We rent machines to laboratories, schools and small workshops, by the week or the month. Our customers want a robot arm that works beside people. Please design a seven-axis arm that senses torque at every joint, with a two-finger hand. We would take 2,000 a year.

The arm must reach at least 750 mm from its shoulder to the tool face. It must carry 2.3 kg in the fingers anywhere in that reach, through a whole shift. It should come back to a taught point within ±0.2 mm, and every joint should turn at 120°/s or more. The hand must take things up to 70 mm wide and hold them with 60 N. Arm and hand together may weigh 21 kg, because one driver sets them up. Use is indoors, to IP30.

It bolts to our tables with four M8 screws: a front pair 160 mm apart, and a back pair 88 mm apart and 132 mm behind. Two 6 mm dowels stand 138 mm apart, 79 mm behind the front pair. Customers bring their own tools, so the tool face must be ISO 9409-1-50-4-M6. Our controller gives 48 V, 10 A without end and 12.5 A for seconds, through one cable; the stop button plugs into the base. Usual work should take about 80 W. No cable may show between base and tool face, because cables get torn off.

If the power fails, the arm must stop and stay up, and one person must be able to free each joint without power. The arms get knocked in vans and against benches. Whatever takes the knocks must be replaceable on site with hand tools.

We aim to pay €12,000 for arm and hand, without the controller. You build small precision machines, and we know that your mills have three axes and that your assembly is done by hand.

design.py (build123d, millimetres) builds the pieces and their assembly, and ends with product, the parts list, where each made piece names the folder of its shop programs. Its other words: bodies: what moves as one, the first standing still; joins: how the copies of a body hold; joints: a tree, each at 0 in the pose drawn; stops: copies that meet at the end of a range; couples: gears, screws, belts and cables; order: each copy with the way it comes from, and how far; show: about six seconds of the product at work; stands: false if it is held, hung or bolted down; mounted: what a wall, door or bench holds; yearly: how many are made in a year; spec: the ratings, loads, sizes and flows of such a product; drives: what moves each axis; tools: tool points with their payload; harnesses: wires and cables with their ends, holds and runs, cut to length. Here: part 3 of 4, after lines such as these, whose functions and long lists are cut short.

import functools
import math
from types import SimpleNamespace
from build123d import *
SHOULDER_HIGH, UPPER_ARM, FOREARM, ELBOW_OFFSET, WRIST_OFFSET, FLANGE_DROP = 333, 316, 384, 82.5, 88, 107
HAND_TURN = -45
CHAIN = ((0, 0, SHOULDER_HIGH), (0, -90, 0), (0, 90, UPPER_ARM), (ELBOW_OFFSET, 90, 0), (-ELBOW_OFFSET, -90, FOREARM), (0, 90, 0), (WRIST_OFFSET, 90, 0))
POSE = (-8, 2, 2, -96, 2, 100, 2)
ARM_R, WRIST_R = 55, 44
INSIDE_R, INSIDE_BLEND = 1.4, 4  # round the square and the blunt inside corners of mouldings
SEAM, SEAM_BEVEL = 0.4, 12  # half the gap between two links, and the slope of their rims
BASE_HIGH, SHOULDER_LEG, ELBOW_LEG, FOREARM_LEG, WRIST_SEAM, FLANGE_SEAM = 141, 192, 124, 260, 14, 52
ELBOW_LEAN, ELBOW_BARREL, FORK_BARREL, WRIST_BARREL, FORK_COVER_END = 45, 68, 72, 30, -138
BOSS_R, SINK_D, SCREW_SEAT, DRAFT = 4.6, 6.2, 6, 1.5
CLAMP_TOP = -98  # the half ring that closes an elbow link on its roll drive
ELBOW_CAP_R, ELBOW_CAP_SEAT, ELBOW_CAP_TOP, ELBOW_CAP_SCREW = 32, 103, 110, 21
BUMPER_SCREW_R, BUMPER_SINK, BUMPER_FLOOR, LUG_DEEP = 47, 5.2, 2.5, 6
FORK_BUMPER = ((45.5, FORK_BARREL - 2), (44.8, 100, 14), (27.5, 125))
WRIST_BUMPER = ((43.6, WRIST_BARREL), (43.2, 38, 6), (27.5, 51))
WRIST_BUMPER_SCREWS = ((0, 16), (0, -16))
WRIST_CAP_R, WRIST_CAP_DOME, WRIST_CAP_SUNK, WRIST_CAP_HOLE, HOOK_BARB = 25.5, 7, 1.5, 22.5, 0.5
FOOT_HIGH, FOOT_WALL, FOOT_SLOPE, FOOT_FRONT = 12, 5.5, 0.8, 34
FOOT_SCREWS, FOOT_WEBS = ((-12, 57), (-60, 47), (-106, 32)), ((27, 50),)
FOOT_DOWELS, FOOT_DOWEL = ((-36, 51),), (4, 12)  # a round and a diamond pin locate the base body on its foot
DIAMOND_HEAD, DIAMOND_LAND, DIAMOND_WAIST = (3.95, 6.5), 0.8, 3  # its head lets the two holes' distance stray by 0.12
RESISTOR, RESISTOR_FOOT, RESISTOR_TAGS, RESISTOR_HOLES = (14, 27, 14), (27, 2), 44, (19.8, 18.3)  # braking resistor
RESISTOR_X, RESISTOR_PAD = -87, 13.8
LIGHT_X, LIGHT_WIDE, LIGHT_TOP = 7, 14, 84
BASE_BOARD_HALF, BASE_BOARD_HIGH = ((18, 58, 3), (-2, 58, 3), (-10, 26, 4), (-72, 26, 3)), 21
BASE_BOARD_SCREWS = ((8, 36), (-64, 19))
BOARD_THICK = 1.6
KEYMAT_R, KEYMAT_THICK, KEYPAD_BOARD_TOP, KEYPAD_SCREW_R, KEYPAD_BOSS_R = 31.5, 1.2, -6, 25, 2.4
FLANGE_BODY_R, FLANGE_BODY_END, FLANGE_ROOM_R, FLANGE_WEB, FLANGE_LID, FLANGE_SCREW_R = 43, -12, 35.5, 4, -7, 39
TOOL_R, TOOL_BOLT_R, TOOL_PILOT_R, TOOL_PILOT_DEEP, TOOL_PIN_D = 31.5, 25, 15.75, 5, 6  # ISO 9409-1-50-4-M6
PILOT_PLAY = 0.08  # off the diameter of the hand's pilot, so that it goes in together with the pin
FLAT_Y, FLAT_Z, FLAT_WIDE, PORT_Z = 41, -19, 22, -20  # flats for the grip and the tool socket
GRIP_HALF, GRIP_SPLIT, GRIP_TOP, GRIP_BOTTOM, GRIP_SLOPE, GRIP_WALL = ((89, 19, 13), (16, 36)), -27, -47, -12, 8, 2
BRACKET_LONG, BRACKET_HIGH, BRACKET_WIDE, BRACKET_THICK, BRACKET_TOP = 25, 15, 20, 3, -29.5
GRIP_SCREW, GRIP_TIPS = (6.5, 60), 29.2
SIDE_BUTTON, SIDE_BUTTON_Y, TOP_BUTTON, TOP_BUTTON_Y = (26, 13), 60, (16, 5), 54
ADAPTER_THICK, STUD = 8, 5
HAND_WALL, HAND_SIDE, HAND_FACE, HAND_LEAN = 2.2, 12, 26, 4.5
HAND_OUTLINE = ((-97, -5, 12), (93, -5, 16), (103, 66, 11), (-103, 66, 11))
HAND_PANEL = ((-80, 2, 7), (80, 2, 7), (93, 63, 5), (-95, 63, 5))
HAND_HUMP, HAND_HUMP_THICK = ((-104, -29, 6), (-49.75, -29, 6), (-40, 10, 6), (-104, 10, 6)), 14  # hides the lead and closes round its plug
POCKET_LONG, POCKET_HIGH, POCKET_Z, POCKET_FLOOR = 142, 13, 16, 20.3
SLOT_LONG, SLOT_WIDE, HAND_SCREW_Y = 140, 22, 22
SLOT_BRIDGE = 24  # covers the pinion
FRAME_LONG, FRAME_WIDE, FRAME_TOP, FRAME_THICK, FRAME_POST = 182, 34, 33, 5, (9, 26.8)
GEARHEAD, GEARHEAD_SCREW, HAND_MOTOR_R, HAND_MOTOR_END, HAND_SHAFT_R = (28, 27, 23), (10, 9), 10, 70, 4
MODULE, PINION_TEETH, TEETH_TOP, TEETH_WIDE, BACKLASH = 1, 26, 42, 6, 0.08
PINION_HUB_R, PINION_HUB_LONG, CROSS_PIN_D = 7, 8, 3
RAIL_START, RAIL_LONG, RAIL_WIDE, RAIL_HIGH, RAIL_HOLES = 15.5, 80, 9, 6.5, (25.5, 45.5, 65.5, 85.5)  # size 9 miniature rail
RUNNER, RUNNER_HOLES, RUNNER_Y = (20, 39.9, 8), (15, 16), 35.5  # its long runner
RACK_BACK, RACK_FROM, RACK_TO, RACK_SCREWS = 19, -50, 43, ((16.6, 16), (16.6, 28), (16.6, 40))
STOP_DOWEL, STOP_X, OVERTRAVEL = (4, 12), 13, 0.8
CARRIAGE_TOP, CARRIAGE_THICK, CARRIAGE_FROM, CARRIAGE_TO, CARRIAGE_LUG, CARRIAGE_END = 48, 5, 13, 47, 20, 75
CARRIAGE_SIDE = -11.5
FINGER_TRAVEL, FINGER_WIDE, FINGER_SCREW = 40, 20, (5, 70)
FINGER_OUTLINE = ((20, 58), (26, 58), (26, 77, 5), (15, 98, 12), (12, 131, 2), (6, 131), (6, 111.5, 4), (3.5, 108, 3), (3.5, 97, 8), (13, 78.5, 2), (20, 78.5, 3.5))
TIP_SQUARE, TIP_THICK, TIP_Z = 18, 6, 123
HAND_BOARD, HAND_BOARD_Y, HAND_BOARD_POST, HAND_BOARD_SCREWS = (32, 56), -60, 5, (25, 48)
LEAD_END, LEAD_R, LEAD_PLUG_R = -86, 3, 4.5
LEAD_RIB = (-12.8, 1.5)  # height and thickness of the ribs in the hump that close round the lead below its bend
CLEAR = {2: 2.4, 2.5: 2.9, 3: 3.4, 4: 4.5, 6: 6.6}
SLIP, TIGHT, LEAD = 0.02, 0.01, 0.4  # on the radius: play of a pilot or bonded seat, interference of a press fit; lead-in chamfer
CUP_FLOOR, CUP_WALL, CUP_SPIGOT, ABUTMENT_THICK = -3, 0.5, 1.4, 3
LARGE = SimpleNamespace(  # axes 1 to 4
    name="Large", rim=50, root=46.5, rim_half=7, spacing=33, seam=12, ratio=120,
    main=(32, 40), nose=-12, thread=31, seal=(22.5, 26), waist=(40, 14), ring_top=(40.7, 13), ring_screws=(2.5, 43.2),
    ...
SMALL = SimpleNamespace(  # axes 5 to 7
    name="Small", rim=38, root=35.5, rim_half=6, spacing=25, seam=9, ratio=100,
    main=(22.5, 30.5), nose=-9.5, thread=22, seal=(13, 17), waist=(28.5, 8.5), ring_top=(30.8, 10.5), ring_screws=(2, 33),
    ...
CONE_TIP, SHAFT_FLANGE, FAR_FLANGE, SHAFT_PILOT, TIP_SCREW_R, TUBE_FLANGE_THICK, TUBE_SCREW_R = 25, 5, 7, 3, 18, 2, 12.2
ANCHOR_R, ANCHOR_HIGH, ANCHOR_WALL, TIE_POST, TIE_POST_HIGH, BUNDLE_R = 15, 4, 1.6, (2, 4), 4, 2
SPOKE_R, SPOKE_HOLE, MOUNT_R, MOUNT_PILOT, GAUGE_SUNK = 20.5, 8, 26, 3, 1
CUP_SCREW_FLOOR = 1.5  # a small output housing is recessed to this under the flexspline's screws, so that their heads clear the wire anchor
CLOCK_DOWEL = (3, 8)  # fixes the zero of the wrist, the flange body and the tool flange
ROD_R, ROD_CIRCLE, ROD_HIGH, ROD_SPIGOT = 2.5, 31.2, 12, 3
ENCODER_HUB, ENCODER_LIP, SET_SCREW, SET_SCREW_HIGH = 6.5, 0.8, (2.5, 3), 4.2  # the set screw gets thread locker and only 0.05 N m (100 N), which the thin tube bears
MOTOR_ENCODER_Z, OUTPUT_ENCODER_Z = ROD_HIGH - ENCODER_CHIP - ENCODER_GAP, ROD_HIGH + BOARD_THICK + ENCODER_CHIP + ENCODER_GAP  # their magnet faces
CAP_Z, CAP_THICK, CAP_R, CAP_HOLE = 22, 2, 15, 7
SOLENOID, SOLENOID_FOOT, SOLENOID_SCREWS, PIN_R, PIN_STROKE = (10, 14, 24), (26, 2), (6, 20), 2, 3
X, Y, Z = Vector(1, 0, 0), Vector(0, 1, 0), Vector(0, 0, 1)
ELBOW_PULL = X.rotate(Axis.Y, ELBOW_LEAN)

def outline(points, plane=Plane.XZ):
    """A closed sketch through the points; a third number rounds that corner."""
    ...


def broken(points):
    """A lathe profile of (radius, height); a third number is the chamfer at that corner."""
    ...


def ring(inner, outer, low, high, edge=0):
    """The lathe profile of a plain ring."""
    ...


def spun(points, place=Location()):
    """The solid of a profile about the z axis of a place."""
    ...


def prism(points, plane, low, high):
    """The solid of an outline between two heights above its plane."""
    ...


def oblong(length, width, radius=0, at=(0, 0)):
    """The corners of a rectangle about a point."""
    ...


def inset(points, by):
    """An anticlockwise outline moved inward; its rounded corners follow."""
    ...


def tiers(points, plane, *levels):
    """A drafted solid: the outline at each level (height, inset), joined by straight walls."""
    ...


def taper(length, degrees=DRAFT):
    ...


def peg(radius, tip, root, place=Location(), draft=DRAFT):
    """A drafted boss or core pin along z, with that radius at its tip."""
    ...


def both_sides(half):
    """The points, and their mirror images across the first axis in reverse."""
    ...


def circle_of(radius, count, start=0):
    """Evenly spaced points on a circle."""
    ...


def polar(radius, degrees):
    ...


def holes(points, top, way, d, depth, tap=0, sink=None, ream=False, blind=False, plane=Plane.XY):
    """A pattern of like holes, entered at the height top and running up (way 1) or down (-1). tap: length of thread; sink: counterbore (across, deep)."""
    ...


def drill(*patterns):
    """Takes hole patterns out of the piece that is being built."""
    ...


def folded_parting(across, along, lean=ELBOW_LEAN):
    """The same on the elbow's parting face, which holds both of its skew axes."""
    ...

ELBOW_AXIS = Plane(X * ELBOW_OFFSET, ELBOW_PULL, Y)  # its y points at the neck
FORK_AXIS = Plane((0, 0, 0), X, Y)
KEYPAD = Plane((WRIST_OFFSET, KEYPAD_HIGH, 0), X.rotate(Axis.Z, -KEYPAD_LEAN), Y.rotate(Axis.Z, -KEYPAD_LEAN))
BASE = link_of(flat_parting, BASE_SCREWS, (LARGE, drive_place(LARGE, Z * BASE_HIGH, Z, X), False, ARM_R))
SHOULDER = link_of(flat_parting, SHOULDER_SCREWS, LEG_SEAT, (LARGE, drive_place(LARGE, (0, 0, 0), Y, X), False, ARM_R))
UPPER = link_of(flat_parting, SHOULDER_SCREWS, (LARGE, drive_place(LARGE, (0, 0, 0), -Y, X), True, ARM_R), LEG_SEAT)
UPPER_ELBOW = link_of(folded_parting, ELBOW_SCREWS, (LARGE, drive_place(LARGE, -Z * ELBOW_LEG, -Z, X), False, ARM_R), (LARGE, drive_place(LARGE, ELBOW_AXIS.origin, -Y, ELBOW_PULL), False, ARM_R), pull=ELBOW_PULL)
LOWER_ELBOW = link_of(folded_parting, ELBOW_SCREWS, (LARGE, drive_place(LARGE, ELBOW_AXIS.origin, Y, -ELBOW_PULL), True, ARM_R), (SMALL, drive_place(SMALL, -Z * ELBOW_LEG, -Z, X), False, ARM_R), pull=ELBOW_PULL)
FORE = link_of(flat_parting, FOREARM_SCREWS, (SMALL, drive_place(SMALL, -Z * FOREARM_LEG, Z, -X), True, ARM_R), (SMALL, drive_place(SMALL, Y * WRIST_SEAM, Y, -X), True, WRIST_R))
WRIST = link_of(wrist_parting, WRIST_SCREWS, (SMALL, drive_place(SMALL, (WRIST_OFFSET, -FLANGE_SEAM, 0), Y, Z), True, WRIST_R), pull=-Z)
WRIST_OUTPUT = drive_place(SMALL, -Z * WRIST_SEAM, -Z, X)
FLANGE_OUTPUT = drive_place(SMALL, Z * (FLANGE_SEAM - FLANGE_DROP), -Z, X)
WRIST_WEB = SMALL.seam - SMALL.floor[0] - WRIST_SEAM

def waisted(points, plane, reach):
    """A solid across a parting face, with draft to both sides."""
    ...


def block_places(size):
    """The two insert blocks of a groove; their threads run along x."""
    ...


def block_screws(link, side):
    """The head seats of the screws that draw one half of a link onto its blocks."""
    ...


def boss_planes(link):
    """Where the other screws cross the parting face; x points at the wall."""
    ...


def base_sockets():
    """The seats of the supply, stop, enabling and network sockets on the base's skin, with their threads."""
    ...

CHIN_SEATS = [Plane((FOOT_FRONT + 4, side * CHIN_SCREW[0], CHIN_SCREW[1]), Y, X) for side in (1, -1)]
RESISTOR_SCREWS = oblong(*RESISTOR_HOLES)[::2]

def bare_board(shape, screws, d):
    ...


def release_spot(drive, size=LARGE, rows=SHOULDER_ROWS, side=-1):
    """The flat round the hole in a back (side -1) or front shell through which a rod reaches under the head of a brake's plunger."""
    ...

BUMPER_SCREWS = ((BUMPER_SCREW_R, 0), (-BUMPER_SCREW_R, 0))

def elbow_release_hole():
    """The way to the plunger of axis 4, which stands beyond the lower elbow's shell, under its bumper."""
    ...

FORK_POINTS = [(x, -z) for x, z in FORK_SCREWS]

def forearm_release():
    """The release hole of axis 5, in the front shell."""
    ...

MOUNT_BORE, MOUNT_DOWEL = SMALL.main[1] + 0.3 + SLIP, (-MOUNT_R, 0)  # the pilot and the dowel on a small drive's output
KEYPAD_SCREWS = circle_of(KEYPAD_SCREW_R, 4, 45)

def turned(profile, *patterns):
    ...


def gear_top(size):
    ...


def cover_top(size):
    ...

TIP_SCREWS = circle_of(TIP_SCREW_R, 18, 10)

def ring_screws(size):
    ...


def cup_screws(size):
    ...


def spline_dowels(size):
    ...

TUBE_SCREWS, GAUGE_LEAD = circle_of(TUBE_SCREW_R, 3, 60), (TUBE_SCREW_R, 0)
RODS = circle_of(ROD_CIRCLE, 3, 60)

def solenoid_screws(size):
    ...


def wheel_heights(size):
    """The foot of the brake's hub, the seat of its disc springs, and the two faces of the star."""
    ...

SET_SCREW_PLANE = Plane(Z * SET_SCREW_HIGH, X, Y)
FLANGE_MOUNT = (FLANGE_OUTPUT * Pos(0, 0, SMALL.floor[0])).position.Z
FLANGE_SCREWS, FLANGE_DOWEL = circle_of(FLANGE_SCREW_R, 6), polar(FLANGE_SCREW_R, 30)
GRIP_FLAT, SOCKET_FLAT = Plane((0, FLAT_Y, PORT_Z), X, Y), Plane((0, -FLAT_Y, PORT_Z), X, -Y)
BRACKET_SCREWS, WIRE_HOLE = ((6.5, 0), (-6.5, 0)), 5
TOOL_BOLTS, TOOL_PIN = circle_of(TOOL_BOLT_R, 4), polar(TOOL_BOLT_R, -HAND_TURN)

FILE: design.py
def flange_body():
    top, web, bore = FLANGE_SEAM - FLANGE_DROP + SEAM, FLANGE_MOUNT + FLANGE_WEB, SMALL.rim + 1
    profile = [(bore, top, LEAD), (FLANGE_BODY_R, top, LEAD), (FLANGE_BODY_R, FLANGE_BODY_END, 0.3), (FLANGE_ROOM_R, FLANGE_BODY_END, LEAD), (FLANGE_ROOM_R, web), (SPOKE_R, web), (SPOKE_R, FLANGE_MOUNT)]
    profile += [(MOUNT_BORE, FLANGE_MOUNT), (MOUNT_BORE, FLANGE_MOUNT - MOUNT_PILOT, LEAD), (bore, FLANGE_MOUNT - MOUNT_PILOT)]
    wall = FLAT_Y - FLANGE_ROOM_R + 1.2
    sides = [holes(BRACKET_SCREWS, 0, -1, 3, wall, tap=wall, plane=GRIP_FLAT), holes([(0, 0)], 0, -1, WIRE_HOLE, wall, plane=GRIP_FLAT), holes([(0, 0)], 0, -1, 8, wall, tap=wall, plane=SOCKET_FLAT)]
    dowel, long = CLOCK_DOWEL
    dowels = holes([MOUNT_DOWEL], web, -1, dowel + SLIP, FLANGE_WEB, ream=True), holes([FLANGE_DOWEL], FLANGE_BODY_END, -1, dowel, long / 2 + 0.6, ream=True, blind=True)
    return profile, holes(circle_of(MOUNT_R, 6, 30), web, -1, CLEAR[3], FLANGE_WEB), holes(FLANGE_SCREWS, FLANGE_BODY_END, -1, 3, 9, tap=7.5, blind=True), *dowels, *sides


def make_flange_body():
    profile, *patterns = flange_body()
    with BuildPart() as body:
        revolve(outline(broken(profile)), Axis.Z)
        for flat in (GRIP_FLAT, SOCKET_FLAT):
            add(prism(oblong(40, FLAT_WIDE), flat.shift_origin(flat.origin + Z * (FLAT_Z - PORT_Z)), 0, 5), mode=Mode.SUBTRACT)
        drill(*patterns)
    return body.part


def tool_flange():
    pilot, low = FLANGE_ROOM_R - SLIP, FLANGE_BODY_END - 1.5
    profile = [(0, -TOOL_PILOT_DEEP - 3), (SPOKE_R - 1, -TOOL_PILOT_DEEP - 3), (SPOKE_R - 1, low, 1), (pilot, low, LEAD), (pilot, FLANGE_BODY_END), (FLANGE_BODY_R, FLANGE_BODY_END, 0.3), (FLANGE_BODY_R, FLANGE_LID, 0.5)]
    profile += [(TOOL_R, FLANGE_LID), (TOOL_R, 0, LEAD), (TOOL_PILOT_R, 0, LEAD), (TOOL_PILOT_R, -TOOL_PILOT_DEEP), (0, -TOOL_PILOT_DEEP)]
    lid = holes(FLANGE_SCREWS, FLANGE_LID, -1, CLEAR[3], FLANGE_LID - FLANGE_BODY_END, sink=(6, 3))
    dowel = holes([FLANGE_DOWEL], FLANGE_LID, -1, CLOCK_DOWEL[0] + SLIP, FLANGE_LID - FLANGE_BODY_END, ream=True)
    return profile, lid, dowel, holes(TOOL_BOLTS, 0, -1, 6, -low, tap=-low), holes([TOOL_PIN], 0, -1, TOOL_PIN_D, -low, ream=True)


def make_tool_flange():
    return turned(*tool_flange())


GRIP_SCREWS = [(side * GRIP_SCREW[0], GRIP_SCREW[1]) for side in (1, -1)]


def bracket_holes():
    back = functools.partial(holes, top=0, way=1, depth=BRACKET_THICK, plane=GRIP_FLAT)
    return back(BRACKET_SCREWS, d=CLEAR[3]), back([(0, 0)], d=WIRE_HOLE), holes(GRIP_SCREWS, BRACKET_TOP, 1, 2.4, BRACKET_THICK)


def make_grip_bracket():
    corner = [(0, 0), (BRACKET_LONG, 0), (BRACKET_LONG, BRACKET_THICK), (BRACKET_THICK, BRACKET_THICK), (BRACKET_THICK, BRACKET_HIGH), (0, BRACKET_HIGH)]
    with BuildPart() as bracket:
        extrude(outline([(FLAT_Y + y, BRACKET_TOP + z) for y, z in corner], Plane.YZ), BRACKET_WIDE / 2, both=True)
        drill(*bracket_holes())
    return bracket.part


GRIP_PLAN = [(x, y, *r) for y, x, *r in both_sides(GRIP_HALF)][::-1]
GRIP_ROOF = Plane((0, FLANGE_BODY_R, GRIP_TOP), X, -Z.rotate(Axis.X, GRIP_SLOPE))
TOP_BUTTON_PLACE = Plane(GRIP_ROOF.origin - GRIP_ROOF.y_dir * (TOP_BUTTON_Y - FLANGE_BODY_R), X, GRIP_ROOF.z_dir).location


def side_button_place(side):
    (tip_y, tip_x, _), (root_y, root_x) = GRIP_HALF
    along = Vector(side * (tip_x - root_x), tip_y - root_y)
    return Plane(Vector(side * root_x, root_y, GRIP_SPLIT) + along * (SIDE_BUTTON_Y - root_y) / along.Y, along, along.cross(Z) * side).location


def grip_body(upper, wall=0):
    way = -1 if upper else 1
    with BuildPart(mode=Mode.PRIVATE) as body:
        extrude(outline(inset(GRIP_PLAN, wall), Plane.XY.offset(GRIP_SPLIT)), 30, taper=2)
        if upper:
            mirror(about=Plane.XY.offset(GRIP_SPLIT), mode=Mode.REPLACE)
        split(bisect_by=(GRIP_ROOF if upper else Plane.XY.offset(GRIP_BOTTOM)).offset(-wall), keep=Keep.BOTTOM)
        fillet(body.faces().sort_by(Axis((0, 0, 0), Z * way))[-1].edges(), 4.5 - wall)
    return body.part


def grip_saddle():
    """The flange body's room in the grip, with a land at each tip of the walls."""
    with BuildPart(mode=Mode.PRIVATE) as saddle:
        add(spun([(0, -30), (FLANGE_BODY_R + 0.6, -30), (FLANGE_BODY_R + 0.1, 0), (FLANGE_BODY_R + 0.6, 30), (0, 30)], Pos(0, 0, GRIP_SPLIT)))
        add(waisted(oblong(100, 2 * GRIP_TIPS), Plane.XY.offset(GRIP_SPLIT), 30))
    return saddle.part


def grip_windows():
    long, high = (size / 2 + 0.1 for size in SIDE_BUTTON)
    window = [(-long, -high, 4), (long, -high, 4), (long + 0.15, 0), (long, high, 4), (-long, high, 4), (-long - 0.15, 0)]
    return [prism(window, Plane(side_button_place(side)), -4, 2) for side in (1, -1)]


def grip_half(upper):
    """One half of the grip; it lies against the flange body, and its two bosses clamp the bracket."""
    tip, root = (BRACKET_TOP, GRIP_TOP) if upper else (BRACKET_TOP + BRACKET_THICK, GRIP_BOTTOM)
    with BuildPart() as half:
        add(grip_body(upper))
        with BuildPart(mode=Mode.SUBTRACT):
            add(grip_body(upper, GRIP_WALL))
            add([peg(2.4 if upper else 3.7, tip, root, Pos(x, y)) for x, y in GRIP_SCREWS], mode=Mode.SUBTRACT)
        add([grip_saddle(), *grip_windows()], mode=Mode.SUBTRACT)
        if upper:
            add(prism(oblong(TOP_BUTTON[0] + 0.1, TOP_BUTTON[1] + 0.5, 1.5, (0, TOP_BUTTON_PLACE.position.Y - 0.15)), Plane.XY, GRIP_TOP - 2, GRIP_TOP + 5), mode=Mode.SUBTRACT)
            add([peg(0.8, tip - 8, tip, Pos(x, y)) for x, y in GRIP_SCREWS], mode=Mode.SUBTRACT)
        else:
            add([peg(2.3, tip + 1.5, root, Pos(x, y)) for x, y in GRIP_SCREWS], mode=Mode.SUBTRACT)
            drill(holes(GRIP_SCREWS, tip, 1, 2.4, 1.5))
    return half.part


def make_grip_top():
    return grip_half(True)


def make_grip_bottom():
    return grip_half(False)


def make_side_button():
    """An enabling switch under a rubber boot; the grip's wall lies between boot and collar."""
    long, high = SIDE_BUTTON
    with BuildPart() as button:
        extrude(outline(oblong(long + 2, high + 2, 5), Plane.XY.offset(0.05)), 2)
        fillet(button.edges().group_by(Axis.Z)[-1], 1.5)
        extrude(outline(oblong(long, high, 4), Plane.XY.offset(0.05)), -8)
        extrude(outline(oblong(long + 2, high + 2, 5), Plane.XY.offset(-GRIP_WALL - 0.3)), -1)
    return button.part


def make_top_button():
    long, wide = TOP_BUTTON
    with BuildPart() as button:
        extrude(outline(oblong(long + 2, wide + 2, 2.5), Plane.XY), 1)
        fillet(button.edges().group_by(Axis.Z)[-1], 0.6)
        extrude(outline(oblong(long, wide, 1.5), Plane.XY), -6)
        barb = [(long / 2 + 0.45, -GRIP_WALL), (long / 2 - 0.2, -5)]
        extrude(outline([*barb, *((-x, z) for x, z in barb[::-1])]), 0.9, both=True)
    return button.part


# ================================================================ hand
FRAME_POSTS = oblong(2 * FRAME_POST[0], 2 * FRAME_POST[1])
FRAME_UNDER = FRAME_TOP + FRAME_THICK
HAND_SCREWS = [(side * HAND_SCREW_Y, FRAME_TOP + FRAME_THICK / 2) for side in (1, -1)]
GEARHEAD_SCREWS = oblong(2 * GEARHEAD_SCREW[0], 2 * GEARHEAD_SCREW[1])
RAIL_SCREWS = [(0, side * y) for side in (1, -1) for y in RAIL_HOLES]
STOP_PINS = [(STOP_X, RACK_TO + FINGER_TRAVEL + STOP_DOWEL[0] / 2), (STOP_X, RACK_FROM - OVERTRAVEL - STOP_DOWEL[0] / 2)]
PINION_R = MODULE * PINION_TEETH / 2


def hand_adapter():
    pilot = TOOL_PILOT_R - PILOT_PLAY / 2
    profile = [(pilot - 4, -4), (pilot, -4, 0.6), (pilot, 0), (TOOL_R, 0, LEAD), (TOOL_R, ADAPTER_THICK, 0.3), (pilot - 4, ADAPTER_THICK)]
    through = functools.partial(holes, top=ADAPTER_THICK, way=-1, depth=ADAPTER_THICK)
    return profile, through(TOOL_BOLTS[::2], d=CLEAR[6], sink=(10.5, 6)), through([TOOL_PIN], d=TOOL_PIN_D, ream=True), through(FRAME_POSTS, d=3, tap=ADAPTER_THICK)


def make_hand_adapter():
    return turned(*hand_adapter())


def frame_holes():
    through = functools.partial(holes, top=FRAME_UNDER, way=-1, depth=FRAME_THICK)
    edges = [holes(HAND_SCREWS, side * FRAME_WIDE / 2, -side, 3, 6.5, tap=5.5, blind=True, plane=Plane.YZ) for side in (1, -1)]
    pins = through(STOP_PINS, d=STOP_DOWEL[0], ream=True)
    return through(FRAME_POSTS, d=CLEAR[3], sink=(6, 2)), through(GEARHEAD_SCREWS, d=CLEAR[3]), through([(0, 0)], d=10, ream=True), through(RAIL_SCREWS, d=3, tap=FRAME_THICK), through(oblong(*HAND_BOARD_SCREWS, at=(0, HAND_BOARD_Y)), d=2.5, tap=FRAME_THICK), pins, *edges

def make_hand_frame():
    with BuildPart() as frame:
        extrude(outline(oblong(FRAME_WIDE, FRAME_LONG), Plane.XY.offset(FRAME_TOP)), FRAME_THICK)
        drill(*frame_holes())
    return frame.part


HAND_MOTOR_Z = FRAME_TOP - GEARHEAD[2] / 2


def make_hand_motor():
    with BuildPart() as motor:
        extrude(outline(oblong(*GEARHEAD[:2], 2), Plane.XY.offset(FRAME_TOP)), -GEARHEAD[2])
        revolve(outline(ring(0, 5 - SLIP, FRAME_TOP, FRAME_TOP + 3)), Axis.Z)
        add(spun([(0, 0), (5.5, 0), (5.5, 31), (HAND_MOTOR_R, 31), (HAND_MOTOR_R, HAND_MOTOR_END), (0, HAND_MOTOR_END)], Pos(0, 0, HAND_MOTOR_Z) * Rot(-90, 0, 0)))
        drill(holes(GEARHEAD_SCREWS, FRAME_TOP, -1, 3, 7), holes([(0, 0)], FRAME_TOP + 3, -1, 2 * HAND_SHAFT_R + 0.06, 20))
    return motor.part


PINION_TOP = TEETH_TOP - 0.4
PINION_UNDER = PINION_TOP + TEETH_WIDE
PINION_END, CROSS_PIN_PLANE = PINION_UNDER + PINION_HUB_LONG, Plane(Z * (PINION_UNDER + PINION_HUB_LONG / 2), Y, X)
PINION_BLANK = [(HAND_SHAFT_R, PINION_TOP), (PINION_R + MODULE, PINION_TOP), (PINION_R + MODULE, PINION_UNDER), (PINION_HUB_R, PINION_UNDER), (PINION_HUB_R, PINION_END, LEAD), (HAND_SHAFT_R, PINION_END)]


def cross_hole():
    return holes([(0, 0)], PINION_HUB_R, -1, CROSS_PIN_D, 2 * PINION_HUB_R, ream=True, plane=CROSS_PIN_PLANE)


def make_hand_motor_shaft():
    return turned(ring(0, HAND_SHAFT_R - SLIP / 2, FRAME_TOP - 17, PINION_END, 0.3), cross_hole())


def make_pinion():
    pressure, root, tip = math.radians(20), PINION_R - 1.25 * MODULE, PINION_R + MODULE + 0.1
    base = PINION_R * math.cos(pressure)

    def half_gap(radius):
        roll = math.acos(min(base / radius, 1))
        return math.degrees((math.pi * MODULE / 2 + BACKLASH) / (2 * PINION_R) + math.tan(roll) - roll - math.tan(pressure) + pressure)

    flank = [polar(r, half_gap(r)) for r in (base + (tip - base) * k / 5 for k in range(6))]
    with BuildSketch() as gap:
        with BuildLine():
            upper, lower = Spline(flank), Spline([(x, -y) for x, y in flank])
            Polyline(upper @ 0, polar(root, half_gap(root)), polar(root, -half_gap(root)), lower @ 0)
            Line(upper @ 1, lower @ 1)
        make_face()
    with BuildPart() as pinion:
        revolve(outline(broken(PINION_BLANK)), Axis.Z)
        with BuildSketch(Plane.XY.offset(TEETH_TOP - 1)):
            with PolarLocations(0, PINION_TEETH, 180 / PINION_TEETH):
                add(gap.sketch)
        extrude(amount=TEETH_WIDE + 2, mode=Mode.SUBTRACT)
        drill(cross_hole())
    return pinion.part


RACK_PITCH = math.pi * MODULE
RACK_GAPS = [-FINGER_TRAVEL + k * RACK_PITCH for k in range(-2, 16)]


def rack_holes():
    return holes(RACK_SCREWS, CARRIAGE_TOP, -1, 2.5, TEETH_WIDE, tap=TEETH_WIDE)


def make_rack():
    tip, root, half = PINION_R - MODULE, PINION_R + 1.25 * MODULE, (RACK_PITCH / 2 + BACKLASH) / 2
    gap = both_sides([(root, half - taper(root - PINION_R, 20)), (tip, half + taper(MODULE, 20))])
    with BuildPart() as rack:
        with BuildSketch(Plane.XY.offset(TEETH_TOP)):
            Polygon((tip, RACK_FROM), (RACK_BACK, RACK_FROM), (RACK_BACK, RACK_TO), (tip, RACK_TO), align=None)
            with Locations(*((0, y) for y in RACK_GAPS)):
                Polygon(*gap, align=None, mode=Mode.SUBTRACT)
        extrude(amount=TEETH_WIDE)
        drill(rack_holes())
    return rack.part


def rail_section(play=0):
    half, top = RAIL_WIDE / 2 + play, FRAME_UNDER + RAIL_HIGH + play
    side = [(half, FRAME_UNDER), (half, top - 3 - play), (half - 0.8, top - 2.2 - play), (half, top - 1.4 - play), (half, top)]
    return [*side, *((-x, z) for x, z in side[::-1])]


def make_rail():
    with BuildPart() as rail:
        extrude(outline(rail_section(), Plane.XZ.offset(-RAIL_START)), RAIL_LONG, dir=Y)
        drill(holes([(0, y) for y in RAIL_HOLES], FRAME_UNDER + RAIL_HIGH, -1, 3.5, RAIL_HIGH, sink=(6, 3.5)))
    return rail.part


RUNNER_SCREWS = oblong(*RUNNER_HOLES, at=(0, RUNNER_Y))


def make_runner():
    with BuildPart() as runner:
        extrude(outline(oblong(*RUNNER[:2], 1, (0, RUNNER_Y)), Plane.XY.offset(CARRIAGE_TOP)), -RUNNER[2])
        extrude(outline(rail_section(0.04)), RAIL_LONG, dir=Y, mode=Mode.SUBTRACT)
        drill(holes(RUNNER_SCREWS, CARRIAGE_TOP, -1, 3, 3.5))
    return runner.part


FINGER_SCREWS = [(side * FINGER_SCREW[0], FINGER_SCREW[1]) for side in (1, -1)]


def carriage_holes():
    through, thick = functools.partial(holes, top=CARRIAGE_TOP, way=1, depth=CARRIAGE_THICK), CARRIAGE_LUG - CARRIAGE_FROM
    return through(RUNNER_SCREWS, d=CLEAR[3]), through(RACK_SCREWS, d=CLEAR[2.5]), holes(FINGER_SCREWS, -CARRIAGE_FROM, -1, 3, thick, tap=thick, plane=Plane.XZ)


def make_carriage():
    """A slice of an angle section: one leg lies on the runner, the other carries the finger."""
    under = CARRIAGE_TOP + CARRIAGE_THICK
    with BuildPart() as carriage:
        extrude(outline(CARRIAGE_SECTION, Plane.YZ.offset(CARRIAGE_SIDE)), RACK_BACK - CARRIAGE_SIDE, dir=X)
        with Locations((0, 0, under)), PolarLocations(FINGER_WIDE / 2, 2):
            Box(20, 2 * CARRIAGE_TO, 30, align=(Align.MIN, Align.CENTER, Align.MIN), mode=Mode.SUBTRACT)
        drill(*carriage_holes())
    return carriage.part


CARRIAGE_SECTION = [(CARRIAGE_FROM, CARRIAGE_TOP), (CARRIAGE_TO, CARRIAGE_TOP), (CARRIAGE_TO, CARRIAGE_TOP + CARRIAGE_THICK), (CARRIAGE_LUG, CARRIAGE_TOP + CARRIAGE_THICK), (CARRIAGE_LUG, CARRIAGE_END), (CARRIAGE_FROM, CARRIAGE_END)]
FINGER_BACK = FINGER_OUTLINE[1][0]


def finger_holes():
    return holes(FINGER_SCREWS, -FINGER_BACK, 1, CLEAR[3], FINGER_BACK - CARRIAGE_LUG, sink=(6, 3), plane=Plane.XZ), holes([(0, TIP_Z)], -TIP_THICK, -1, 3, 7, tap=7, plane=Plane.XZ)


def make_finger():
    with BuildPart() as finger:
        extrude(outline(FINGER_OUTLINE, Plane.YZ), FINGER_WIDE / 2, both=True)
        drill(*finger_holes())
    return finger.part


def make_finger_tip():
    with BuildPart() as tip:
        extrude(outline(oblong(TIP_SQUARE, TIP_SQUARE, 2), Plane.XY), TIP_THICK, taper=2)
        drill(holes([(0, 0)], TIP_THICK, -1, 3.2, TIP_THICK, sink=(6, 3.5)))
    return tip.part


def hand_body(wall=0):
    """The front half of the hand: a low wall, a rounded shoulder and a leaning panel, with a hump for the lead."""
    rim, panel, sections = inset(HAND_OUTLINE, wall + taper(HAND_SIDE)), inset(HAND_PANEL, wall / 2), []
    for inward, forward in ((0, 0), (0.14, 0.38), (0.48, 0.72), (1, 1)):
        points = [tuple(a + (b - a) * inward for a, b in zip(p, q)) for p, q in zip(rim, panel)]
        sections.append(outline(points, Plane(X * (HAND_SIDE + (HAND_FACE - wall - HAND_SIDE) * forward), Y, X.rotate(Axis.Y, -HAND_LEAN * forward))).wire())
    with BuildPart(mode=Mode.PRIVATE) as hump:
        extrude(outline(inset(HAND_HUMP, wall), Plane.YZ), HAND_HUMP_THICK - wall, taper=3)
        fillet(hump.edges().group_by(Axis.X)[-1], 4 - wall)
    with BuildPart(mode=Mode.PRIVATE) as body:
        add(tiers(HAND_OUTLINE, Plane.YZ, (0, wall), (HAND_SIDE, wall + taper(HAND_SIDE))))
        add(Solid.make_loft(sections))
        add(hump.part)
        if not wall:
            fillet([edge for edge in body.edges(Select.NEW) if edge.center().X > SLIP], HAND_WALL / 2)
    return body.part


def hand_pocket(wall=0):
    with BuildPart(mode=Mode.PRIVATE) as pocket:
        add(tiers(oblong(POCKET_LONG, POCKET_HIGH, 2.5, (0, POCKET_Z)), Plane.YZ, (POCKET_FLOOR - wall, -wall), (HAND_FACE + 1, -wall - 0.6)))
        fillet(pocket.faces().sort_by(Axis.X)[0].edges(), HAND_WALL / 2 + wall)
    return pocket.part


def hand_openings():
    """Room for the adapter, the fingers' slots, and the holes for the lead's plug and, in the ribs, for the lead."""
    adapter = spun([(0, -20), (TOOL_R + 0.2, -20), (TOOL_R + 0.2, ADAPTER_THICK + 0.1), (0, ADAPTER_THICK + 0.9)], Rot(0, 0, 180))
    slot = tiers(oblong((SLOT_LONG - SLOT_BRIDGE) / 2, 10, at=((SLOT_LONG + SLOT_BRIDGE) / 4, HAND_OUTLINE[2][1])), Plane.YZ, (-1, -0.3), (SLOT_WIDE / 2, 0))
    return [adapter, slot, slot.mirror(Plane.XZ), spun(ring(0, LEAD_PLUG_R + 0.1, 3, 14), SOCKET_FLAT.location * Rot(0, 0, 180)), spun(ring(0, LEAD_R + 0.1, -2, 2), Pos(0, LEAD_END, LEAD_RIB[0]) * Rot(0, 0, 180))]


def make_hand_front():
    with BuildPart() as half:
        add(hand_body())
        with BuildPart(mode=Mode.SUBTRACT) as room:
            add(hand_body(HAND_WALL))
            add(hand_pocket(HAND_WALL), mode=Mode.SUBTRACT)
            fillet(max(room.faces(), key=lambda face: face.normal_at().dot(X.rotate(Axis.Y, -HAND_LEAN))).edges(), INSIDE_R)
            add([peg(BOSS_R, FRAME_WIDE / 2, HAND_FACE, Plane.YZ.location * Pos(y, z)) for y, z in HAND_SCREWS], mode=Mode.SUBTRACT)
            add(tiers(oblong(24, LEAD_RIB[1], at=(LEAD_END - 5, LEAD_RIB[0])), Plane.YZ, (-1, 0), (HAND_HUMP_THICK, -taper(HAND_HUMP_THICK, 0.7))), mode=Mode.SUBTRACT)
        add(hand_pocket(), mode=Mode.SUBTRACT)
        add(hand_openings(), mode=Mode.SUBTRACT)
        add([peg(SINK_D / 2, FRAME_WIDE / 2 + 1.8, HAND_FACE, Plane.YZ.location * Pos(y, z)) for y, z in HAND_SCREWS], mode=Mode.SUBTRACT)
        drill(holes(HAND_SCREWS, FRAME_WIDE / 2, 1, CLEAR[3], 1.8, plane=Plane.YZ))
    return half.part


def make_hand_back():
    with BuildPart() as half:
        add(make_hand_front())
        mirror(about=Plane.YZ, mode=Mode.REPLACE)
    return half.part


TOOL_SOCKET_FRONT, LEAD_INSIDE = 4, -9


def make_hand_lead():
    """The hand's moulded lead: a plug, and a bend down into the hump."""
    start = -FLAT_Y - TOOL_SOCKET_FRONT
    with BuildPart() as lead:
        add(spun(broken([(0, -4), (2.95, -4, 0.3), (2.95, 0), (LEAD_PLUG_R, 0, LEAD), (LEAD_PLUG_R, 22, 1), (0, 22)]), SOCKET_FLAT.offset(TOOL_SOCKET_FRONT).location))
        with BuildLine(Plane.YZ):
            FilletPolyline((start - 22, PORT_Z), (LEAD_END, PORT_Z), (LEAD_END, LEAD_INSIDE), radius=5.5)
        with BuildSketch(Plane((0, start - 22, PORT_Z), X, Y)):
            Circle(LEAD_R)
        sweep()
    return lead.part


def make_hand_board():
    return bare_board(outline(oblong(*HAND_BOARD, 2), Plane.XY), oblong(*HAND_BOARD_SCREWS), 2.7)


def make_dowel(d, length):
    return turned(ring(0, d / 2, 0, length, min(d / 10, 0.5)))


def make_diamond_pin():
    """Its head bears only on two lands, on x."""
    (d, length), (head, long) = FOOT_DOWEL, DIAMOND_HEAD
    shank = d + TIGHT  # m6
    with BuildPart() as pin:
        revolve(outline(broken([(0, 0), (shank / 2, 0, LEAD), (shank / 2, length - long), (head / 2, length - long), (head / 2, length, LEAD), (0, length)])), Axis.Z)
        relief = [(d, d), (-d, d), (-d / 2, DIAMOND_LAND / 2), (0, DIAMOND_WAIST / 2), (d / 2, DIAMOND_LAND / 2)]
        with PolarLocations(0, 2):
            add(prism(relief, Plane.XY, length - long, length), mode=Mode.SUBTRACT)
    return pin.part


def make_cross_pin():
    return turned(ring(0, CROSS_PIN_D / 2, 0, 2 * PINION_HUB_R, 0.3))


def make_wire_bush():
    outer, inner, end = WIRE_HOLE / 2 - SLIP, WIRE_HOLE / 2 - 0.9, -10
    return turned([(inner, end), (outer, end, 0.3), (outer, 0), (outer + 1, 0), (outer + 1, 0.8), (inner, 0.8, 0.3)])


# ================================================================ layout
def link_frames():
    frames = [Rot(0, 0, -90)]
    for (offset, twist, length), angle in zip(CHAIN, POSE):
        frames.append(frames[-1] * Rot(twist, 0, 0) * Pos(offset, 0, length) * Rot(0, 0, angle))
    return frames


AXES = link_frames()
# The upper arm is the shoulder turned round, and the lower elbow the upper one; the last frame is the hand's.
LINKS = [axis * own for axis, own in zip(AXES, (Pos(), Pos(), Plane((0, 0, 0), X, Y).location, Pos(), Plane(-X * ELBOW_OFFSET, X, -Y).location, Pos(), Pos(), Pos(0, 0, FLANGE_DROP) * Rot(0, 0, HAND_TURN)))]
BODIES = ("base", "shoulder", "upper arm", "upper elbow", "lower elbow", "forearm", "wrist", "flange")
HAND = LINKS[7]
places, bodies, joins, order, screw_kinds = {}, {name: [] for name in BODIES}, [], [], {}


def at(place, *point):
    return list((place * Pos(*point)).position)


def way(place, *direction):
    return list((place * Pos(*direction)).position - place.position)


def put(piece, body, place):
    """Lists one more copy of a piece, and gives its name."""
    places.setdefault(piece, []).append(place)
    bodies.setdefault(body, []).append(f"{piece}-{len(places[piece])}")
    return bodies[body][-1]


def step(names, direction, travel=60):
    return {"put": [names] if isinstance(names, str) else list(names), "from": list(direction), "travel": travel}


def group(name, steps, direction, travel):
    return [{"group": name, "steps": steps}, step("@" + name, direction, travel)]


def screwed(thread, length, body, seats, sunk=6):
    """The step that puts like screws on their seats; thread 2.2 is a screw for plastics, and all others are of class 12.9 with thread locker."""
    piece = f"Tapping screw 2.2x{length}" if thread == 2.2 else f"Screw M{thread}x{length}"
    screw_kinds[piece] = (thread, length)
    return step([put(piece, body, seat) for seat in seats], way(seats[0], Z), length + sunk)


def dowelled(size, body, place, points, middle, way_in, tight):
    """The step that presses dowels, whose middles lie at a height of a place, into the pieces that hold them tight."""
    d, length = size
    names = [put(f"Dowel {d}x{length}", body, place * Pos(x, y, middle - length / 2)) for x, y in points]
    joins.extend([name, piece, "press"] for name in names for piece in tight)
    return step(names, way(place, Z * way_in), 30)


def seats_on(place, points, high, head=1):
    """Screw seats at a height of a place, with the heads up (1) or down (-1)."""
    return [place * Pos(x, y, high) * Rot(0 if head > 0 else 180, 0, 0) for x, y in points]


def drive(axis, size, motor_link, motor_place, output_link, output_place):
    """One joint's cartridge: its copies, joins and order of assembly. Glue on a round seat is retaining compound, and on a thread it is thread locker."""
    fixed, output, rotor, pin = BODIES[motor_link], BODIES[output_link], f"rotor {axis}", f"brake pin {axis}"
    case, out = LINKS[motor_link] * motor_place, LINKS[output_link] * output_place
    motor = case * Rot(0, 0, 90)
    top, up, down, (low, floor) = motor * Pos(0, 0, cover_top(size)), way(case, Z), way(case, -Z), size.floor
    d = SimpleNamespace(axis=axis, size=size, fixed=fixed, case=case, out=out, top=top, anchor_z=floor - TUBE_FLANGE_THICK - ANCHOR_HIGH - 2 * (size is LARGE))

    def own(piece, body, place):
        return put(f"{size.name} {piece}", body, place)

    # Gear and output modules
    housing, seal, spline, inner, nut = (own(piece, fixed, case) for piece in ("gear housing", "lip seal", "circular spline", "main bearing inner ring", "threaded ring"))
    clamp, outer, cone, d.cup, abutment, tube, d.gauge = (own(piece, output, out) for piece in ("flange ring", "main bearing outer ring", "output housing", "flexspline", "abutment ring", "sensor tube", "strain gauge"))
    d.housing, d.cone = housing, cone
    joins.extend([[seal, housing, "press"], [spline, housing, "glue"], [inner, housing, "press"], [nut, housing, "glue"]])
    keys = dowelled(size.spline_dowel, fixed, case, spline_dowels(size), size.spline_z[0], 1, [housing])
    joins.extend([dowel, spline, "glue"] for dowel in keys["put"])
    steps = [{"put": [housing]}, keys, step(seal, down), step(spline, up), step(clamp, down), step([inner, outer], down), step(nut, down)]
    if size is LARGE:
        shaft, sleeve, flange = (put(piece, output, out) for piece in ("Output shaft", "Sealing sleeve", "Tube flange"))
        joins.extend([[d.gauge, shaft, "glue"], [sleeve, shaft, "glue"], [tube, flange, "glue"]])
        steps += group(f"torque sensor {axis}", [{"put": [shaft]}, {"put": [d.gauge], "path": [way(out, 0, 0, FAR_FLANGE + 6), way(out, 30, 0, 0)]}, step(sleeve, up)], down, 60)
        steps += [step(d.cup, up), step(abutment, up), *(screwed(size.cup_screws[0], 10, output, seats_on(out, cup_screws(size)[first::2], ABUTMENT_THICK)) for first in (0, 1)), step(cone, down)]
        steps += [screwed(2.5, 20, output, seats_on(out, ring_screws(size), -size.rim_half, -1)), screwed(3, 10, output, seats_on(out, TIP_SCREWS, low, -1))]
    else:
        hub = put("Output hub", output, out)
        joins.extend([[d.gauge, cone, "glue"], [tube, hub, "glue"]])
        steps += [step(hub, down), step(cone, down), screwed(2, 16, output, seats_on(out, ring_screws(size), -size.rim_half, -1)), step(d.cup, up), step(abutment, up)]
        steps += [screwed(size.cup_screws[0], 16, output, seats_on(out, cup_screws(size), floor - CUP_SCREW_FLOOR, -1)), step(d.gauge, down)]
        if axis > 5:
            steps.append(dowelled(CLOCK_DOWEL, output, out, [MOUNT_DOWEL], low, -1, [cone]))

    # Motor module
    shell, d.stator, cover = (own(piece, fixed, motor) for piece in ("motor housing", "stator", "motor cover"))
    spindle, d.rotor, carrier, collar, d.wave = (own(piece, rotor, motor) for piece in ("motor shaft", "rotor", "brake hub", "brake collar", "wave generator"))
    d.wheel = own("star wheel", f"star wheel {axis}", motor)
    d.discs = [own("disc spring", rotor, motor * Pos(0, 0, wheel_heights(size)[1] + k * size.disc[2])) for k in range(size.discs)]
    clutch = group(f"slip clutch {axis}", [{"put": [carrier]}, *(step(piece, down, 20) for piece in (d.wheel, *d.discs[::-1], collar))], up, 60)
    joins.extend([[collar, carrier, "press"], [collar, carrier, "glue"]])
    front, back = ([own(f"{end} bearing {piece} ring", body, motor * Pos(0, 0, z)) for piece, body in (("inner", rotor), ("outer", fixed))] for end, z in (("front", size.front_z), ("back", size.motor_top)))
    joins.extend([[d.stator, shell, "glue"], [d.rotor, spindle, "glue"], [d.wave, spindle, "glue"], [front[1], shell, "glue"], [back[1], cover, "glue"], *([piece, spindle, "press"] for piece in (carrier, d.wave, front[0], back[0]))])
    module = [{"put": [shell]}, step(front, up), step(d.stator, up), *group(f"rotor set {axis}", [{"put": [spindle]}, step(d.rotor, up), *clutch, step(back, up)], up, 70), step(cover, up), step(d.wave, down)]
    cover_seats = seats_on(top, circle_of(size.cover_screws[1], 4, 45), 0)
    if size is LARGE:
        module.append(screwed(2, 8, fixed, cover_seats))
    steps += group(f"motor {axis}", module, up, 60)
    steps.append(screwed(3, 10, fixed, seats_on(motor, circle_of(size.motor_screws[1], 4, 45), gear_top(size) + 3)) if size is LARGE else screwed(2.5, 30, fixed, cover_seats))

    # Electronics module
    fast, slow = own("motor encoder ring", rotor, top * Pos(0, 0, MOTOR_ENCODER_Z)), own("output encoder ring", output, top * Pos(0, 0, OUTPUT_ENCODER_Z))
    d.solenoid, d.pin = put("Brake solenoid", fixed, top * Pos(size.pin, 0)), put("Brake pin", pin, top * Pos(size.pin, 0))
    rods, d.board, d.cap = [put("Spacer rod", fixed, top * Pos(x, y)) for x, y in RODS], put("Joint board", fixed, top * Pos(0, 0, ROD_HIGH)), put("Drive cap", fixed, top)
    lock = put("Set screw", output, top * Pos(0, 0, OUTPUT_ENCODER_Z) * SET_SCREW_PLANE.offset(size.tube[1] + SET_SCREW[1]).location)
    d.anchor = put("Wire anchor", output, out * Pos(0, 0, d.anchor_z))
    joins.extend([[fast, spindle, "press"], [fast, spindle, "glue"], [lock, slow, "glue"], [d.anchor, cone, "glue"], *([rod, cover, join] for rod in rods for join in ("press", "glue"))])
    steps += [step(fast, up), step([d.solenoid, d.pin], up), screwed(2, 5, fixed, seats_on(top, solenoid_screws(size), SOLENOID_FOOT[1])), step(rods, up), step(d.board, up)]
    if size is LARGE:
        steps += [*group(f"sensor tube {axis}", [{"put": [tube]}, step(flange, down)], down, 160), screwed(2, 8, output, seats_on(out, TUBE_SCREWS, floor - TUBE_FLANGE_THICK, -1))]
    else:
        steps.append(step(tube, down, 110))
    steps += [step(d.anchor, down), step(slow, up), step(lock, way(top, Y), 15), step(d.cap, up), screwed(2.5, 16, fixed, seats_on(top, RODS, CAP_Z + CAP_THICK))]
    for body, place, holder in ((fixed, case * Pos(0, 0, size.spacing), housing), (output, out, cone))[: 1 if axis > 5 else 2]:
        for block in block_places(size):
            key = put("Insert block", body, place * block)
            joins.extend([[key, holder, "press"], [key, holder, "glue"]])
            steps.append(step(key, way(place * block, Y), 15))
    order.append({"group": f"drive {axis}", "steps": steps})
    return d


DRIVES = [
    drive(1, LARGE, 1, SHOULDER.drives[0], 0, BASE.drives[0]),
    drive(2, LARGE, 2, UPPER.drives[0], 1, SHOULDER.drives[1]),
    drive(3, LARGE, 2, UPPER.drives[1], 3, UPPER_ELBOW.drives[0]),
    drive(4, LARGE, 4, LOWER_ELBOW.drives[0], 3, UPPER_ELBOW.drives[1]),
    drive(5, SMALL, 5, FORE.drives[0], 4, LOWER_ELBOW.drives[1]),
    drive(6, SMALL, 5, FORE.drives[1], 6, WRIST_OUTPUT),
    drive(7, SMALL, 6, WRIST.drives[0], 7, FLANGE_OUTPUT),
]


def shell_screws(number, link, side, where=lambda point: True, bosses=False):
    """The steps that screw one half of a link to its blocks and, with bosses, to the other half."""
    seats = [seat for seat in block_screws(link, side) if where(seat.position)] + [plane.offset(SCREW_SEAT).location for plane in boss_planes(link) if bosses]
    sets = {}
    for seat in seats:
        sets.setdefault(tuple(round(v, 3) + 0.0 for v in seat.z_axis.direction), []).append(LINKS[number] * seat)
    return [screwed(3, 12, BODIES[number], like, ARM_R) for like in sets.values()]


def fitted(piece, number, direction, travel=120, place=Pos()):
    """The step that puts a piece on a link, from a direction in the frame in which it is drawn."""
    return step(put(piece, BODIES[number], LINKS[number] * place), way(LINKS[number] * place, direction), travel)


SOCKETS = {"supply": "Supply socket", "stop": "Safety socket", "enable": "Safety socket", "network": "Network socket"}
SOCKET_FRONT, SOCKET_BACK = 5, 10
SUPPLY_PLUG, STOP_PLUG = base_sockets()["supply"][0].offset(SOCKET_FRONT).location, base_sockets()["stop"][0].offset(SOCKET_FRONT).location


def base_steps():
    frame = LINKS[0]
    steps = [{"put": [put("Base body", "base", frame)]}, *(fitted(SOCKETS[name], 0, Z, 30, plane.location) for name, (plane, _) in base_sockets().items())]
    foot = [{"put": [put("Base foot", "base", frame)]}, fitted("Base board", 0, Z, 30, Pos(0, 0, BASE_BOARD_HIGH)), screwed(3, 8, "base", seats_on(frame, both_sides(BASE_BOARD_SCREWS), BASE_BOARD_HIGH + BOARD_THICK))]
    resistor = Pos(RESISTOR_X, 0, RESISTOR_PAD)
    foot += [fitted("Braking resistor", 0, Z, 30, resistor), screwed(3, 8, "base", seats_on(frame * resistor, RESISTOR_SCREWS, RESISTOR_FOOT[1]), 20)]
    steps += [{"group": "foot", "steps": foot}, {"put": ["@foot"], "path": [way(frame, 0, 0, -0.8), way(frame, 30, 0, 0), way(frame, 0, 0, -40)]}]
    (first, second), middle = both_sides(FOOT_DOWELS), FOOT_HIGH + 0.5
    steps += [dowelled(FOOT_DOWEL, "base", frame, [first], middle, -1, ["Base foot-1", "Base body-1"]), fitted("Diamond pin", 0, -Z, 30, Pos(*second, middle - FOOT_DOWEL[1] / 2))]
    steps.append(screwed(4, 16, "base", seats_on(frame, both_sides(FOOT_SCREWS), 5, -1)))
    steps += [step("@drive 1", way(frame, X), 150), *(fitted("Status light", 0, Y, 30, Pos(LIGHT_X, 0) * Rot(0, 0, turn)) for turn in (0, 180))]
    steps += [{"put": [put("Base front", "base", frame)], "path": [way(frame, 36, 0, taper(36, FOOT_SLOPE)), way(frame, 80, 0, 0)]}, *shell_screws(0, BASE, -1), *shell_screws(0, BASE, 1, bosses=True), screwed(3, 10, "base", [frame * seat.location for seat in CHIN_SEATS])]
    joins.extend([["Diamond pin-1", "Base foot-1", "press"], ["Status light-1", "Base front-1", "glue"], ["Status light-2", "Base front-1", "glue"]])
    return steps


def bumper_steps(number, piece):
    frame, body = LINKS[number] * ELBOW_AXIS.location, BODIES[number]
    steps = [fitted(piece, number, Z, 60, ELBOW_AXIS.location), screwed(2.5, 8, body, seats_on(frame, BUMPER_SCREWS, ELBOW_BARREL + BUMPER_FLOOR))]
    return [*steps, fitted("Elbow cap", number, Z, 30, ELBOW_AXIS.offset(ELBOW_CAP_SEAT).location), screwed(2.2, 6.5, body, seats_on(frame, [(0, -ELBOW_CAP_SCREW)], ELBOW_CAP_SEAT + 1.5))]


def arm_steps():
    """From the base outward: a half shell goes on the last drive, the next drive is laid in it, and the other half closes the link."""

    def laid(axis, number, direction):
        return step(f"@drive {axis}", way(LINKS[number], direction), 150)

    def above(point):
        return point.Z > CLAMP_TOP

    def below(point):
        return not above(point)

    steps = []
    for number, name, link in ((1, "Shoulder", SHOULDER), (2, "Upper arm", UPPER), (3, "Upper elbow", UPPER_ELBOW), (4, "Lower elbow", LOWER_ELBOW), (5, "Forearm", FORE)):
        if link.parting is folded_parting:
            (first, near), (second, far) = ((X, below), (ELBOW_PULL, above))[:: 1 if link is UPPER_ELBOW else -1]
            steps += [fitted(f"{name} body", number, first), *shell_screws(number, link, 1, near), laid(number + 1, number, -second), *shell_screws(number, link, 1, far)]
            steps += [fitted(f"{name} clamp", number, -X), *shell_screws(number, link, -1, below), fitted(f"{name} cover", number, -ELBOW_PULL), *shell_screws(number, link, -1, above, True)]
        else:
            steps += [fitted(f"{name} back", number, -X), laid(number + 1, number, X), *shell_screws(number, link, -1), fitted(f"{name} front", number, X), *shell_screws(number, link, 1, bosses=True)]
    return steps


def wrist_steps():
    frame, pad = LINKS[6], LINKS[6] * KEYPAD.location
    keypad = [{"put": [put("Keypad disc", "wrist", pad)]}, fitted("Keymat", 6, -Z, 30, KEYPAD.location), fitted("Keypad light", 6, -Z, 30, KEYPAD.location)]
    keypad += [fitted("Keypad board", 6, -Z, 30, KEYPAD.offset(KEYPAD_BOARD_TOP - BOARD_THICK).location), screwed(2.2, 6.5, "wrist", seats_on(pad, KEYPAD_SCREWS, KEYPAD_BOARD_TOP - BOARD_THICK, -1))]
    steps = [fitted("Wrist cover", 6, Z), step("@drive 7", way(frame, Z), 120), *group("keypad", keypad, way(frame, Z), 100), fitted("Wrist body", 6, Z)]
    return [*steps, *shell_screws(6, WRIST, -1), *shell_screws(6, WRIST, 1, bosses=True), screwed(3, 10, "wrist", seats_on(frame, circle_of(MOUNT_R, 6, 30), WRIST_WEB + FLANGE_WEB))]


def cover_steps():
    fork = LINKS[5] * FORK_AXIS.location
    steps = [*bumper_steps(3, "Elbow bumper"), *bumper_steps(4, "Lower elbow bumper")]
    steps += [fitted("Forearm bumper", 5, Z, 70, FORK_AXIS.location), screwed(2.5, 8, "forearm", seats_on(fork, FORK_POINTS, FORK_BARREL + BUMPER_FLOOR))]
    steps += [fitted("Wrist cap", 5, Z, 30, FORK_AXIS.offset(FORK_BUMPER[-1][1] - WRIST_CAP_SUNK).location), fitted("Wrist bumper", 6, Z, 60)]
    steps += [screwed(2.5, 6, "wrist", seats_on(LINKS[6], WRIST_BUMPER_SCREWS, WRIST_WEB + FLANGE_WEB + 2)), fitted("Wrist cap", 6, Z, 30, Pos(0, 0, WRIST_BUMPER[-1][1] - WRIST_CAP_SUNK))]
    joins.extend([["Wrist cap-1", "Forearm bumper-1", "snap"], ["Wrist cap-2", "Wrist bumper-1", "snap"]])
    hole = elbow_release_hole()
    plugged = [(1, "Shoulder back-1", release_spot(SHOULDER.drives[0]).location), *((2, "Upper arm back-1", release_spot(place).location) for place in UPPER.drives)]
    plugged += [(4, "Lower elbow bumper-1", ELBOW_AXIS.location * Plane(hole.starts[0], z_dir=-hole.way).location), (5, "Forearm front-1", forearm_release().location)]
    for k, (number, holder, place) in enumerate(plugged, 1):
        steps.append(fitted("Release plug", number, Z, 20, place))
        joins.append([f"Release plug-{k}", holder, "press"])
    return [*steps, fitted("Supply plug", 0, Z, 30, SUPPLY_PLUG), fitted("Safety plug", 0, Z, 30, STOP_PLUG)]


def flange_steps():
    steps = [fitted("Flange body", 7, Z, 60), screwed(3, 10, "flange", seats_on(HAND, circle_of(MOUNT_R, 6, 30), FLANGE_MOUNT + FLANGE_WEB)), fitted("Tool socket", 7, Z, 20, SOCKET_FLAT.location)]
    steps += [fitted("Grip bracket", 7, Y, 30), screwed(3, 8, "flange", seats_on(HAND * GRIP_FLAT.location, BRACKET_SCREWS, BRACKET_THICK))]
    steps += [fitted("Wire bush", 7, Z, 20, GRIP_FLAT.offset(BRACKET_THICK).location), dowelled(CLOCK_DOWEL, "flange", HAND, [FLANGE_DOWEL], FLANGE_BODY_END, 1, ["Flange body-1"])]
    steps += [{"group": "grip top", "steps": [{"put": [put("Grip top", "flange", HAND)]}, fitted("Mode button", 7, Z, 20, TOP_BUTTON_PLACE)]}, step("@grip top", way(HAND, Y), 70)]
    steps += [step([put("Enabling button", "flange", HAND * side_button_place(side)) for side in (1, -1)], way(HAND, Z), 40), fitted("Grip bottom", 7, Z, 40)]
    steps += [screwed(2.2, 9.5, "flange", seats_on(HAND, GRIP_SCREWS, BRACKET_TOP + BRACKET_THICK + 1.5)), fitted("Tool flange", 7, Z, 40), screwed(3, 8, "flange", seats_on(HAND, FLANGE_SCREWS, FLANGE_LID - 3))]
    joins.extend([["Mode button-1", "Grip top-1", "snap"], ["Wire bush-1", "Grip bracket-1", "glue"]])
    return steps

HAND_BOARD_PLACE = Pos(0, HAND_BOARD_Y, FRAME_TOP - HAND_BOARD_POST) * Rot(0, 180, 0)


def hand_steps():
    up, down, board = way(HAND, -Z), way(HAND, Z), HAND * HAND_BOARD_PLACE
    works = [{"put": [put("Hand frame", "flange", HAND)]}, dowelled(STOP_DOWEL, "flange", HAND, STOP_PINS, FRAME_TOP + STOP_DOWEL[1] / 2, 1, ["Hand frame-1"])]
    works += [step([put("Hand motor", "flange", HAND), put("Hand motor shaft", "pinion", HAND)], up), screwed(3, 10, "flange", seats_on(HAND, GEARHEAD_SCREWS, FRAME_UNDER))]
    works += [step(put("Pinion", "pinion", HAND), down), step(put("Cross pin", "pinion", HAND * CROSS_PIN_PLANE.offset(-PINION_HUB_R).location), way(HAND, X), 25)]
    works += [step([put("Board post", "flange", seat) for seat in seats_on(board, oblong(*HAND_BOARD_SCREWS), -HAND_BOARD_POST)], up)]
    works += [fitted("Hand board", 7, Z, 30, HAND_BOARD_PLACE), screwed(2.5, 5, "flange", seats_on(board, oblong(*HAND_BOARD_SCREWS), BOARD_THICK))]
    steps = [fitted("Hand adapter", 7, Z, 30), fitted("Dowel pin", 7, Z, 30, Pos(*TOOL_PIN, -6)), screwed(6, 12, "flange", seats_on(HAND, TOOL_BOLTS[::2], ADAPTER_THICK - 6))]
    steps += [step([put("Frame post", "flange", seat) for seat in seats_on(HAND, FRAME_POSTS, ADAPTER_THICK)], down), *group("hand works", works, down, 60), screwed(3, 8, "flange", seats_on(HAND, FRAME_POSTS, FRAME_UNDER - 2))]
    for body, turn in (("left finger", 0), ("right finger", 180)):
        side = HAND * Rot(0, 0, turn)
        slide = side * Pos(0, FINGER_TRAVEL)
        across = slide * Plane.XZ.location
        runner, seats = put("Runner", body, slide), seats_on(side, [(0, y) for y in RAIL_HOLES], FRAME_UNDER + RAIL_HIGH - 3.5)
        steps += [step([put("Rail", "flange", side), runner], down), screwed(3, 8, "flange", seats[:2]), screwed(3, 8, "flange", seats[2:]) | {"aside": {runner: way(side, -Y * FINGER_TRAVEL)}}]
        steps += [step(put("Rack", body, slide), down), step(put("Carriage", body, slide), down)]
        steps += [screwed(3, 8, body, seats_on(slide, RUNNER_SCREWS, CARRIAGE_TOP + CARRIAGE_THICK)), screwed(2.5, 10, body, seats_on(slide, RACK_SCREWS, CARRIAGE_TOP + CARRIAGE_THICK))]
        finger = [{"put": [put("Finger", body, slide)]}, step(put("Finger tip", body, across * Pos(0, TIP_Z, -TIP_THICK)), way(side, -Y), 20), screwed(3, 8, body, seats_on(across, [(0, TIP_Z)], -3.5))]
        steps += [*group(body, finger, down, 40), screwed(3, 10, body, seats_on(across, FINGER_SCREWS, 3 - FINGER_BACK, -1))]
    steps.append(fitted("Hand lead", 7, -Y, 30))
    for piece, side in (("Hand back", -1), ("Hand front", 1)):
        steps += [fitted(piece, 7, X * side, 50), screwed(3, 6, "flange", seats_on(HAND * Plane.YZ.location, HAND_SCREWS, side * (FRAME_WIDE / 2 + 1.8), side))]
    joins.extend([["Cross pin-1", "Pinion-1", "press"], ["Cross pin-1", "Hand motor shaft-1", "press"], ["Dowel pin-1", "Hand adapter-1", "press"], *([f"Finger tip-{k}", f"Finger-{k}", "glue"] for k in (1, 2))])
    return steps


order += base_steps() + arm_steps() + wrist_steps() + flange_steps() + hand_steps() + cover_steps()


# ================================================================ wiring
# The controller gives 48 V, 10 A without end and 12.5 A (600 W) for seconds, and shares that power among the axes. On the base board it passes a 10 A
# time-lag fuse and becomes two rails, which run with a CAN pair from board to board through the first six bores:
#   +48V    inverters and logic, on two pairs of wires; over 55 V a chopper burns returned energy in the braking resistor
#   BRAKES  48 V, 0.5 A for the solenoids and gate drivers, behind a switch and a 1 A fuse of its own, so that no motor can feed it
# The stop button's one contact tells the controller, which brakes with the motors within 0.35 s. Its other contact lets go of both switches, which open
# after about 0.7 s: the inverters lose supply and gate drive, and the pins drop, whatever the software does.
# Each joint board makes 12, 5 and 3.3 V, drives its motor (5 A, 8.3 A peak) and solenoid, and reads two encoder rings and its torque bridge, whose foil
# carries the amplifier. The last one ends the bus, reads keypad and grip, and serves the tool socket with a CAN bus of its own and a self-resetting 0.75 A fuse.
# The grip's enabling switches close two channels, each with its own test pulses. The hand board makes 36 V (1 A) for its motor (0.4 A, 0.7 A peak).
# Network and the two channels of the outside enabling device go on to the controller.
BUS_WIRES = (("+48V", 20, "red"), ("+48V", 20, "red"), ("BRAKES", 26, "orange"), ("CANH", 26, "yellow"), ("GND", 20, "black"), ("GND", 20, "black"), ("CANL", 26, "green"))
BUS, BUS_AMPS = " ".join(net for net, *_ in BUS_WIRES), {"BRAKES": 0.5, "CANH": 0.05, "CANL": 0.05}
COLOURS = ("red", "white", "green", "black", "blue", "yellow", "brown", "grey", "orange", "violet")
NETWORK, PHASES, TOOL_NETS = "TX_P TX_N RX_P RX_N", "PHASE_U PHASE_V PHASE_W", "+48V_TOOL GND TOOL_H TOOL_L"
STOP_NETS, ENABLE_NETS = "STOP GND STOP_A STOP_B", "TEST_A ENABLE_A TEST_B ENABLE_B"
SIGNALS = f"CANH CANL STOP_A STOP_B {ENABLE_NETS} {NETWORK}"


def on_board(board, ref, **more):
    return {"board": board, "ref": ref, **more}
